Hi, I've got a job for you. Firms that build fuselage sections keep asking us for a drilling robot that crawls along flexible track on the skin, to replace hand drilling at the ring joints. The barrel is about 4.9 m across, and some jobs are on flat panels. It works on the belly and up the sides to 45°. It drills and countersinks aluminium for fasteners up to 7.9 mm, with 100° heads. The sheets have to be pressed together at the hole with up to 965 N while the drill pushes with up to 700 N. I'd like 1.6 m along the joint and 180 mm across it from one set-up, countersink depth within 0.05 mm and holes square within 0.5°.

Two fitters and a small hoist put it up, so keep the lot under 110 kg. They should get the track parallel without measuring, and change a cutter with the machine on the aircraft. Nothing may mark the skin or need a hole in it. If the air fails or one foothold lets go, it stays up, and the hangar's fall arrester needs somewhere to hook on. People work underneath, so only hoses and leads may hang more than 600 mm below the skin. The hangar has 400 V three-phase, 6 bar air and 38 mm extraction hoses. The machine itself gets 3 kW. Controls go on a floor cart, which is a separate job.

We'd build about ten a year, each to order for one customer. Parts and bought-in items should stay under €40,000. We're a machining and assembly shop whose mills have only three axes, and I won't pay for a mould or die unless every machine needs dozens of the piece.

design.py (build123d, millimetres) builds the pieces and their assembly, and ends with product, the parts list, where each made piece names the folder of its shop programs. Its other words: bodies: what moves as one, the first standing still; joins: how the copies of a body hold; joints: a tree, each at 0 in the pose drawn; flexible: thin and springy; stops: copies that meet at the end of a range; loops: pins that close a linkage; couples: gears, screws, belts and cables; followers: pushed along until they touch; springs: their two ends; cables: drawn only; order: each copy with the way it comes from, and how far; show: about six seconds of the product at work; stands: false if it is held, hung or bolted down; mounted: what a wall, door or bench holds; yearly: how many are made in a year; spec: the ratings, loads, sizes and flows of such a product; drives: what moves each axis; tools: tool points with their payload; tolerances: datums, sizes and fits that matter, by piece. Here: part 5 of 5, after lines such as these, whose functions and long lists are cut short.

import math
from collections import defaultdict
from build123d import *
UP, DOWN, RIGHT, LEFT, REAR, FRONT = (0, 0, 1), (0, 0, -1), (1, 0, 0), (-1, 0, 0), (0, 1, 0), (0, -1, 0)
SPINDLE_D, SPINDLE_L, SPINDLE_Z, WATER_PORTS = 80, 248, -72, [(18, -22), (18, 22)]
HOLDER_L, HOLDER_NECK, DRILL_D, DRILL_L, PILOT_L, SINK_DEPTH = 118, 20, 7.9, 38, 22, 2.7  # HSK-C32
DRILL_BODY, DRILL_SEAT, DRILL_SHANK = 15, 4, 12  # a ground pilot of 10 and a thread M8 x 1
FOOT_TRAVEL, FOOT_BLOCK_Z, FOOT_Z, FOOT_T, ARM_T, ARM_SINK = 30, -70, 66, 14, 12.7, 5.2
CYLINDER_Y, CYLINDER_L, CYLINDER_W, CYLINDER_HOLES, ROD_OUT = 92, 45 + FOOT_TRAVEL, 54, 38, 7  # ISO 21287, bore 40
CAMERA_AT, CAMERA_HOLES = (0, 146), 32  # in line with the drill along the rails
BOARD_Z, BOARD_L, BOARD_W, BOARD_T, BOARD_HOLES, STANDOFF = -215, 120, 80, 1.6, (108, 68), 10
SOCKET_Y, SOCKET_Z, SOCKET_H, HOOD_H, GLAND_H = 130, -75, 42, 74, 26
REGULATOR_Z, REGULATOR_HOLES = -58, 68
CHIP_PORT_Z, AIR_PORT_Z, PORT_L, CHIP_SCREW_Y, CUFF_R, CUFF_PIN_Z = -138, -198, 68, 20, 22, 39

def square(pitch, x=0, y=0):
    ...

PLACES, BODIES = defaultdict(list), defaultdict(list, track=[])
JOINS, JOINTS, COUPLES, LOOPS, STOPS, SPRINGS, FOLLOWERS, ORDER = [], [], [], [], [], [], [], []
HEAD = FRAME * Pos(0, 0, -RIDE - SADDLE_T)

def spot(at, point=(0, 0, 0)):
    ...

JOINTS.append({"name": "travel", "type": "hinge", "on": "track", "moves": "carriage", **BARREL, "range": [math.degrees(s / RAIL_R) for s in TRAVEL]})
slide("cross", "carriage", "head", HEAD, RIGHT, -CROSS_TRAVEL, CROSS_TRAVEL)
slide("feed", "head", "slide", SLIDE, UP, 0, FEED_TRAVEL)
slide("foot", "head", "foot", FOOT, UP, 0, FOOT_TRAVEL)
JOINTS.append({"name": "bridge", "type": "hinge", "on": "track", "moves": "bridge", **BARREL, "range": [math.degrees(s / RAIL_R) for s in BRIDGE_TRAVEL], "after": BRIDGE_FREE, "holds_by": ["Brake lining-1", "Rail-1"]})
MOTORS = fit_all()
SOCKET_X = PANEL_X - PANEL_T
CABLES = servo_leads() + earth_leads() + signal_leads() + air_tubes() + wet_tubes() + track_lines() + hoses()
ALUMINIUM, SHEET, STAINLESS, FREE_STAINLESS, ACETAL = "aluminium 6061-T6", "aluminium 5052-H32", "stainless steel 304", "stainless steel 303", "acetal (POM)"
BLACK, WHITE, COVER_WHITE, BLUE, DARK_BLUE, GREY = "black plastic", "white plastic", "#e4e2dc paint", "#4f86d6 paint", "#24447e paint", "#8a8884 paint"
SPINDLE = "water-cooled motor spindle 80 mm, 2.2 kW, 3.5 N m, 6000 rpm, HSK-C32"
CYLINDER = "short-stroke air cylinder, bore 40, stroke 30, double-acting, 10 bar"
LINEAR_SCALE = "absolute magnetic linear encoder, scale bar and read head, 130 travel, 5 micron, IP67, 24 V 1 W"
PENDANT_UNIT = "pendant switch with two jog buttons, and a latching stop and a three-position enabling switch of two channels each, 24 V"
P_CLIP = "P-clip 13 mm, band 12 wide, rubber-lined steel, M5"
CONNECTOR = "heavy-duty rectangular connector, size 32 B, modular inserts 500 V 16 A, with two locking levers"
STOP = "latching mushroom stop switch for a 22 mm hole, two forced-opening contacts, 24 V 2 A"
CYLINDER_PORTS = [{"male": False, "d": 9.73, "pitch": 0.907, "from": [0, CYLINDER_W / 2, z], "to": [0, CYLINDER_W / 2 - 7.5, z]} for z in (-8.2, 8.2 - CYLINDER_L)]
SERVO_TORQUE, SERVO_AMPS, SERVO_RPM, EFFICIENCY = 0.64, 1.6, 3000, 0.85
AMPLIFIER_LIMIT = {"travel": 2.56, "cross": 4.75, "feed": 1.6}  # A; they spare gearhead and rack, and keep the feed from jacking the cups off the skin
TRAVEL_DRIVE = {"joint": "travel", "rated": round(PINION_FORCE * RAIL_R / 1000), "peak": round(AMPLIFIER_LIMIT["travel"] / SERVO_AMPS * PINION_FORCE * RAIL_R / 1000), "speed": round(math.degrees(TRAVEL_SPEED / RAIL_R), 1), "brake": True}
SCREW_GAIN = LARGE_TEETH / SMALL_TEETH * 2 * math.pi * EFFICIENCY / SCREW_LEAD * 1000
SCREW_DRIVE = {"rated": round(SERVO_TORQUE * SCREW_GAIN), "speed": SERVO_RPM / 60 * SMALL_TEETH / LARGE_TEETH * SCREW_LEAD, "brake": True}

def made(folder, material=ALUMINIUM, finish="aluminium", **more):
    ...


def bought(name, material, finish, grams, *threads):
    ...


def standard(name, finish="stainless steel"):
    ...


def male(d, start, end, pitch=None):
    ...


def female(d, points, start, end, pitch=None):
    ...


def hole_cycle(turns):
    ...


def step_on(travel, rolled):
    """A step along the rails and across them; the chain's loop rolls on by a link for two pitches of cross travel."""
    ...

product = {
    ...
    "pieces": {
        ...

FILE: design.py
        "Grommet": {**bought("rubber grommet for a 6 mm hole, 6 x 4, 1.5 mm panel", "rubber", "black rubber", 0.23), "flexible": True},
        "Spindle case": bought(SPINDLE, "steel", "stainless steel", 3700, *female(9.73, WATER_PORTS, -SPINDLE_L, 8 - SPINDLE_L, 0.907)),
        "Spindle rotor": bought(SPINDLE, "steel", "bright steel", 1400),
        "Tool holder": bought("tool holder HSK-C32 for threaded shanks M8 x 1, 118 long", "steel", "bright steel", 380, *female(8, [(0, 0)], HOLDER_L - DRILL_SEAT - 0.5, HOLDER_L - DRILL_SHANK - 2, 1)),
        "Drill": bought("carbide drill-countersink 7.9 mm, 100 degrees, threaded shank", "steel", "grey steel", 35, male(8, -DRILL_SEAT, -DRILL_SHANK, 1)),
        "Depth scale": bought(LINEAR_SCALE, "aluminium", "aluminium", 95),
        "Depth reader": bought(LINEAR_SCALE, "aluminium", "black paint", 15),
        "Cylinder body": bought(CYLINDER, "aluminium", "aluminium", 380, *female(6, square(CYLINDER_HOLES), 0, -12), *CYLINDER_PORTS),
        "Cylinder rod": bought(CYLINDER, "stainless steel", "stainless steel", 64, *female(8, [(0, 0)], ROD_OUT, ROD_OUT - 14)),
        "Distance sensor": bought("laser distance sensor M12, 20 to 80 mm, 24 V 0.7 W, 0-10 V", "brass", "nickel", 25, male(12, FOOT_T + 4, -26)),
        "Sensor nut": bought("hex lock nut M12x1, 15 across flats, 2.5 high", "brass", "nickel", 2, *female(12, [(0, 0)], 0, 2.5)),
        "Camera": bought("datum camera with lens and ring light, 24 V 5 W", "aluminium", "black paint", 130, *female(4, square(CAMERA_HOLES), 0, -8)),
        "Valve block": bought("valve terminal, two 5/2 solenoid valves 24 V 1 W with spring return and exhaust throttles, push-in ports", "aluminium", "grey plastic", 290),
        "Regulator": bought("lockable pressure regulator for panel mounting, 0.5 to 8 bar, push-in ports", "aluminium", BLACK, 260, *female(4, [(0, j * REGULATOR_HOLES / 2) for j in (-1, 1)], 0, -9)),
        "Socket": bought(CONNECTOR, "aluminium", GREY, 330),
        "Hood": bought(CONNECTOR, "aluminium", GREY, 420, *female(40, [(0, 0)], HOOD_H, HOOD_H - 14, 1.5)),
        "Cart plug": bought("heavy-duty rectangular plug, size 32 B, modular inserts 500 V 16 A", "aluminium", GREY, 420, *female(40, [(0, 0)], HOOD_H, HOOD_H - 14, 1.5)),
        "Hose gland": bought("nickel-plated conduit gland M40 x 1.5, for a 30 mm bundle", "brass", "nickel", 110, male(40, 0, -8, 1.5)),
        "Small gland": bought("nickel-plated gland M12 x 1.5 with long thread, for a 6 mm lead", "brass", "nickel", 13, male(12, 0, -8, 1.5)),
        "Gland nut": bought("hex lock nut M12x1.5, 15 across flats, 2.8 high", "brass", "nickel", 2, *female(12, [(0, 0)], 0, 2.8, 1.5)),
        "Stop body": bought(STOP, "PA6", BLACK, 14, male(22, -0.5, -13, 1.5)),
        "Stop button": bought(STOP, "PA6", "red plastic", 14),
        "Stop nut": bought(STOP, "PA6", "grey plastic", 4, *female(22, [(0, 0)], 0, 6, 1.5)),
        "Stop contacts": bought(STOP, "PA6", "grey plastic", 28),
        "Air plug": bought("quick-coupling air nipple 7.2 with hand slide valve, for 8 mm tube, 10 bar", "brass", "brass", 95),
        "Track plug": bought("moulded M12 plug, four poles, 24 V", "pbt", BLACK, 12),
        "Pendant": bought(PENDANT_UNIT, "ABS", "yellow plastic", 260),
        "Pendant stop": bought(PENDANT_UNIT, "PA6", "red plastic", 14),
        "Cable tie": {**bought("cable tie 3.6 x 140, nylon, 180 N", "pa66", BLACK, 0.7), "flexible": True},
        "Earth lug": bought("crimp ring terminal 4.3, for 2.5 mm2, tinned", "copper", "nickel", 1.8),
        "P-clip band": bought(P_CLIP, "zinc steel", "zinc steel", 6.1),
        "P-clip liner": bought(P_CLIP, "rubber", "black rubber", 1.4),
        "Standoff": bought("board pillar M3 x 10 with stud, brass", "brass", "brass", 2.2, male(3, 0, -6), *female(3, [(0, 0)], STANDOFF, STANDOFF - 6)),
        "Cover wrap": made("cover_wrap", SHEET, COVER_WHITE),
        "Cover end": made("cover_end", SHEET, COVER_WHITE),
        "Back plate": made("back_plate", ALUMINIUM, "#2c2a28 paint"),
        "Cover strap": made("cover_strap", STAINLESS, "stainless steel"),
        "Rail screw": standard("ISO7380 M5x10", "blackened steel"),
        "Button screw M4x8": standard("ISO7380 M4x8"),
        "Button screw M4x12": standard("ISO7380 M4x12"),
        "Button screw M6x12": standard("ISO7380 M6x12"),
        "Screw M3x16": standard("ISO4762 M3x16"),
        "Screw M3x25": standard("ISO4762 M3x25"),
        "Screw M4x10": standard("ISO4762 M4x10"),
        "Screw M4x12": standard("ISO4762 M4x12"),
        "Screw M4x14": standard("ISO4762 M4x14"),
        "Screw M4x16": standard("ISO4762 M4x16"),
        "Screw M4x20": standard("ISO4762 M4x20"),
        "Screw M4x25": standard("ISO4762 M4x25"),
        "Screw M4x35": standard("ISO4762 M4x35"),
        "Screw M4x45": standard("ISO4762 M4x45"),
        "Screw M5x12": standard("ISO4762 M5x12"),
        "Screw M5x16": standard("ISO4762 M5x16"),
        "Screw M5x20": standard("ISO4762 M5x20"),
        "Screw M5x25": standard("ISO4762 M5x25"),
        "Screw M5x30": standard("ISO4762 M5x30"),
        "Screw M5x90": standard("ISO4762 M5x90"),
        "Screw M6x20": standard("ISO4762 M6x20", "blackened steel"),
        "Screw M6x25": standard("ISO4762 M6x25"),
        "Screw M6x30": standard("ISO4762 M6x30"),
        "Screw M6x35": standard("ISO4762 M6x35"),
        "Screw M6x45": standard("ISO4762 M6x45"),
        "Screw M8x50": standard("ISO4762 M8x50"),
        "Set screw": standard("ISO4026 M4x6"),
        "Shoulder screw 6x10": bought("shoulder screw 6 x 10, M5, ISO 7379, 12.9", "alloy steel 12.9", "bright steel", 6, male(5, -2.4, -9.5)),
        "Shoulder screw 6x40": bought("shoulder screw 6 x 40, M5, ISO 7379, 12.9", "alloy steel 12.9", "bright steel", 12.5, male(5, -2.4, -9.5)),
        "Pin 4x10": standard("ISO2338 4x10"),
        "Pin 5x20": standard("ISO2338 5x20"),
        "Pin 5x30": standard("ISO2338 5x30"),
        "Spring pin 5x12": bought("coiled spring pin ISO 8750 5 x 12", "spring steel", "blackened steel", 1.1),
        "Spring pin 5x20": bought("coiled spring pin ISO 8750 5 x 20", "spring steel", "blackened steel", 1.9),
        "Spring pin 5x30": bought("coiled spring pin ISO 8750 5 x 30", "spring steel", "blackened steel", 2.8),
        "Spring pin 6x30": bought("coiled spring pin ISO 8750 6 x 30", "spring steel", "blackened steel", 4),
        "Lock nut M5": standard("ISO7040 M5"),
        "Pivot washer": bought("hardened thrust washer 8.4 x 16 x 3", "steel", "blackened steel", 3.4),
        "End washer": bought("shaft end washer 5.3 x 20 x 2", "steel", "zinc steel", 4.6),
        "Pinion key": bought("feather key with round ends, 5 x 5 x 25", "steel C45", "bright steel", 4.7),
        "Key": bought("feather key with round ends, 5 x 5 x 16", "steel C45", "bright steel", 3),
    },
    "tolerances": {
        "together": [  # each pair is lined up and screwed together, and its dowel holes are reamed through both
            ["Rail", "Splice"],
            ["Rail", "Rail shoe"],
            ["Saddle", "Column"],
            ["Saddle", "Nut housing"],
            ["Slide", "Nut housing"],
            ["Slide", "Spindle cradle"],
            ["Foot plate", "Foot arm"],
        ],
    },
    "bodies": BODIES,
    "joins": JOINS,
    "joints": JOINTS,
    "loops": LOOPS,
    "stops": STOPS,
    "couples": COUPLES,
    "springs": SPRINGS,
    "followers": FOLLOWERS,
    "drives": [
        {"by": MOTORS["left"], **TRAVEL_DRIVE},  # in position control
        {"by": MOTORS["right"], **TRAVEL_DRIVE},  # follows in torque, offset by 100 N, so that the left pinion never leaves its flank
        *[{"joint": axis, "by": MOTORS[axis], **SCREW_DRIVE, "peak": round(AMPLIFIER_LIMIT[axis] / SERVO_AMPS * SERVO_TORQUE * SCREW_GAIN)} for axis in ("cross", "feed")],
        {"joint": "foot", "by": ["Cylinder body-1", "Cylinder rod-1"], "rated": 965, "peak": 965, "speed": 100},
        {"joint": "spindle", "by": ["Spindle case-1", "Spindle rotor-1"], "rated": 3.5, "peak": 5, "speed": 36000},
    ],
    "tools": [{"on": "Tool holder-1", "at": spot(HEAD, (0, 0, SPINDLE_Z + HOLDER_L + DRILL_L)), "payload_kg": 1}],
    # Supply rails, all from the control cart (400 V three-phase, 10 A), which holds breakers, RCD, amplifiers, safety relay, chiller and mist pump, and is left out:
    #   servos, 4 x 230 V three-phase, 1.6 A rated, peak as in AMPLIFIER_LIMIT: four amplifiers, front hose, 16 A contacts; 6 mm leads of 6 x 0.34 mm2, good for 5 A
    #   spindle, 400 V three-phase, 5 A rated and 7.5 A peak: inverter with overload trip, front hose, 16 A contacts, 1.5 mm2 cores
    #   brakes, 24 V, 4 x 0.3 A: each amplifier's brake output, in that servo's power lead
    #   control, 24 V, 1 A: the cart's power supply, rear hose; fused on the I/O board, whose switching regulator makes 5 V, 0.1 A from it
    #   valves, 24 V, 0.1 A: through two contacts of the safety relay, rear hose; a core and a fuse of their own on the I/O board
    #   water, 1.5 l/min for the spindle's 390 W, and oil mist, a shot before each hole: rear hose, self-sealing fluid contacts in the rear socket
    #   head air, 6 bar: through a dump valve to the coupling in the cover's slot, for foot and blow-off
    #   track air, 6 bar: from a receiver behind a check valve, by a red tube to each rail's 36 ejectors (285 l/min)
    # Left and right travel servo: orange power and brake lead to the front socket, green encoder lead to the rear one, through the chain.
    # Cross servo: the two grey wrapped leads, round the frame and through the chain. Feed servo: its orange and green lead inside the head.
    # Spindle: one 9 mm lead with earth and thermistor pair to the front socket.
    # Depth reader: 4 mm lead by the rear socket to the feed amplifier's second encoder input. It measures the spindle against the
    # clamped nose, so the give of frame, rails, cups and skin stays out of the countersink.
    # Earth: green-yellow leads from the front socket to the panel, and from there to frame and cover, each on its own stud; a core of each power lead for its motor.
    # I/O board: both 24 V rails and RS-485 from the rear socket; four analogue inputs for the distance sensors and two low-side
    # outputs for the valves, all on 4 mm leads. Camera and pendant (orange-red): each its own lead to the rear socket.
    # Track: on each rail the 36 vacuum switches lie in series on one pair of its lead, and the pressure switch at the main's far end on the other.
    # If one opens, its lamp shows the cup; the cart sounds its horn, draws the drill back, lets the foot go and bars travel, foot and feed.
    # To take a rail off, its slide valve is shut and its cups are vented one by one. The hangar's fall arrester is hooked to the frame's eye bolts.
    # Stop buttons on head and pendant, and the enabling switch: both channels of each go by the rear socket to the safety relay. It cuts the torque
    # of the five motors, drops the brakes, cuts the valves' 24 V and dumps the head's air, so that the foot lets go; it is reset by hand, and leaves the cups' air on.
    "cables": CABLES,
    "order": ORDER,
    "show": [
        *hole_cycle(0),
        *[step_on(2 * k, k) for k in (1, 2)],
        *hole_cycle(6),
        *[step_on(4 + 2 * k, 2 - k) for k in (1, 2, 3, 4)],
    ],
    "stands": False,
    "mounted": [f"Cup-{k + 1}" for k in range(len(PLACES["Cup"]))],
    "spec": {
        "grams": 98000,  # an estimate: 62 kg moving, 30 kg of track and a 6 kg bridge
        "volts": 400,
        "watts": 3000,
        "loads": [{"on": "Nose-1", "newtons": 965, "way": DOWN}, {"on": "Drill-1", "newtons": 700, "way": DOWN}],
        "flows": [{"of": "air", "bar": 6, "in": spot(HEAD, (SOCKET_X - PORT_L + 2, 0, AIR_PORT_Z)), "out": spot(HEAD, (SOCKET_X + 27, -19, AIR_PORT_Z)), "bore": 3}],  # on from the elbow in tubes
    },
}
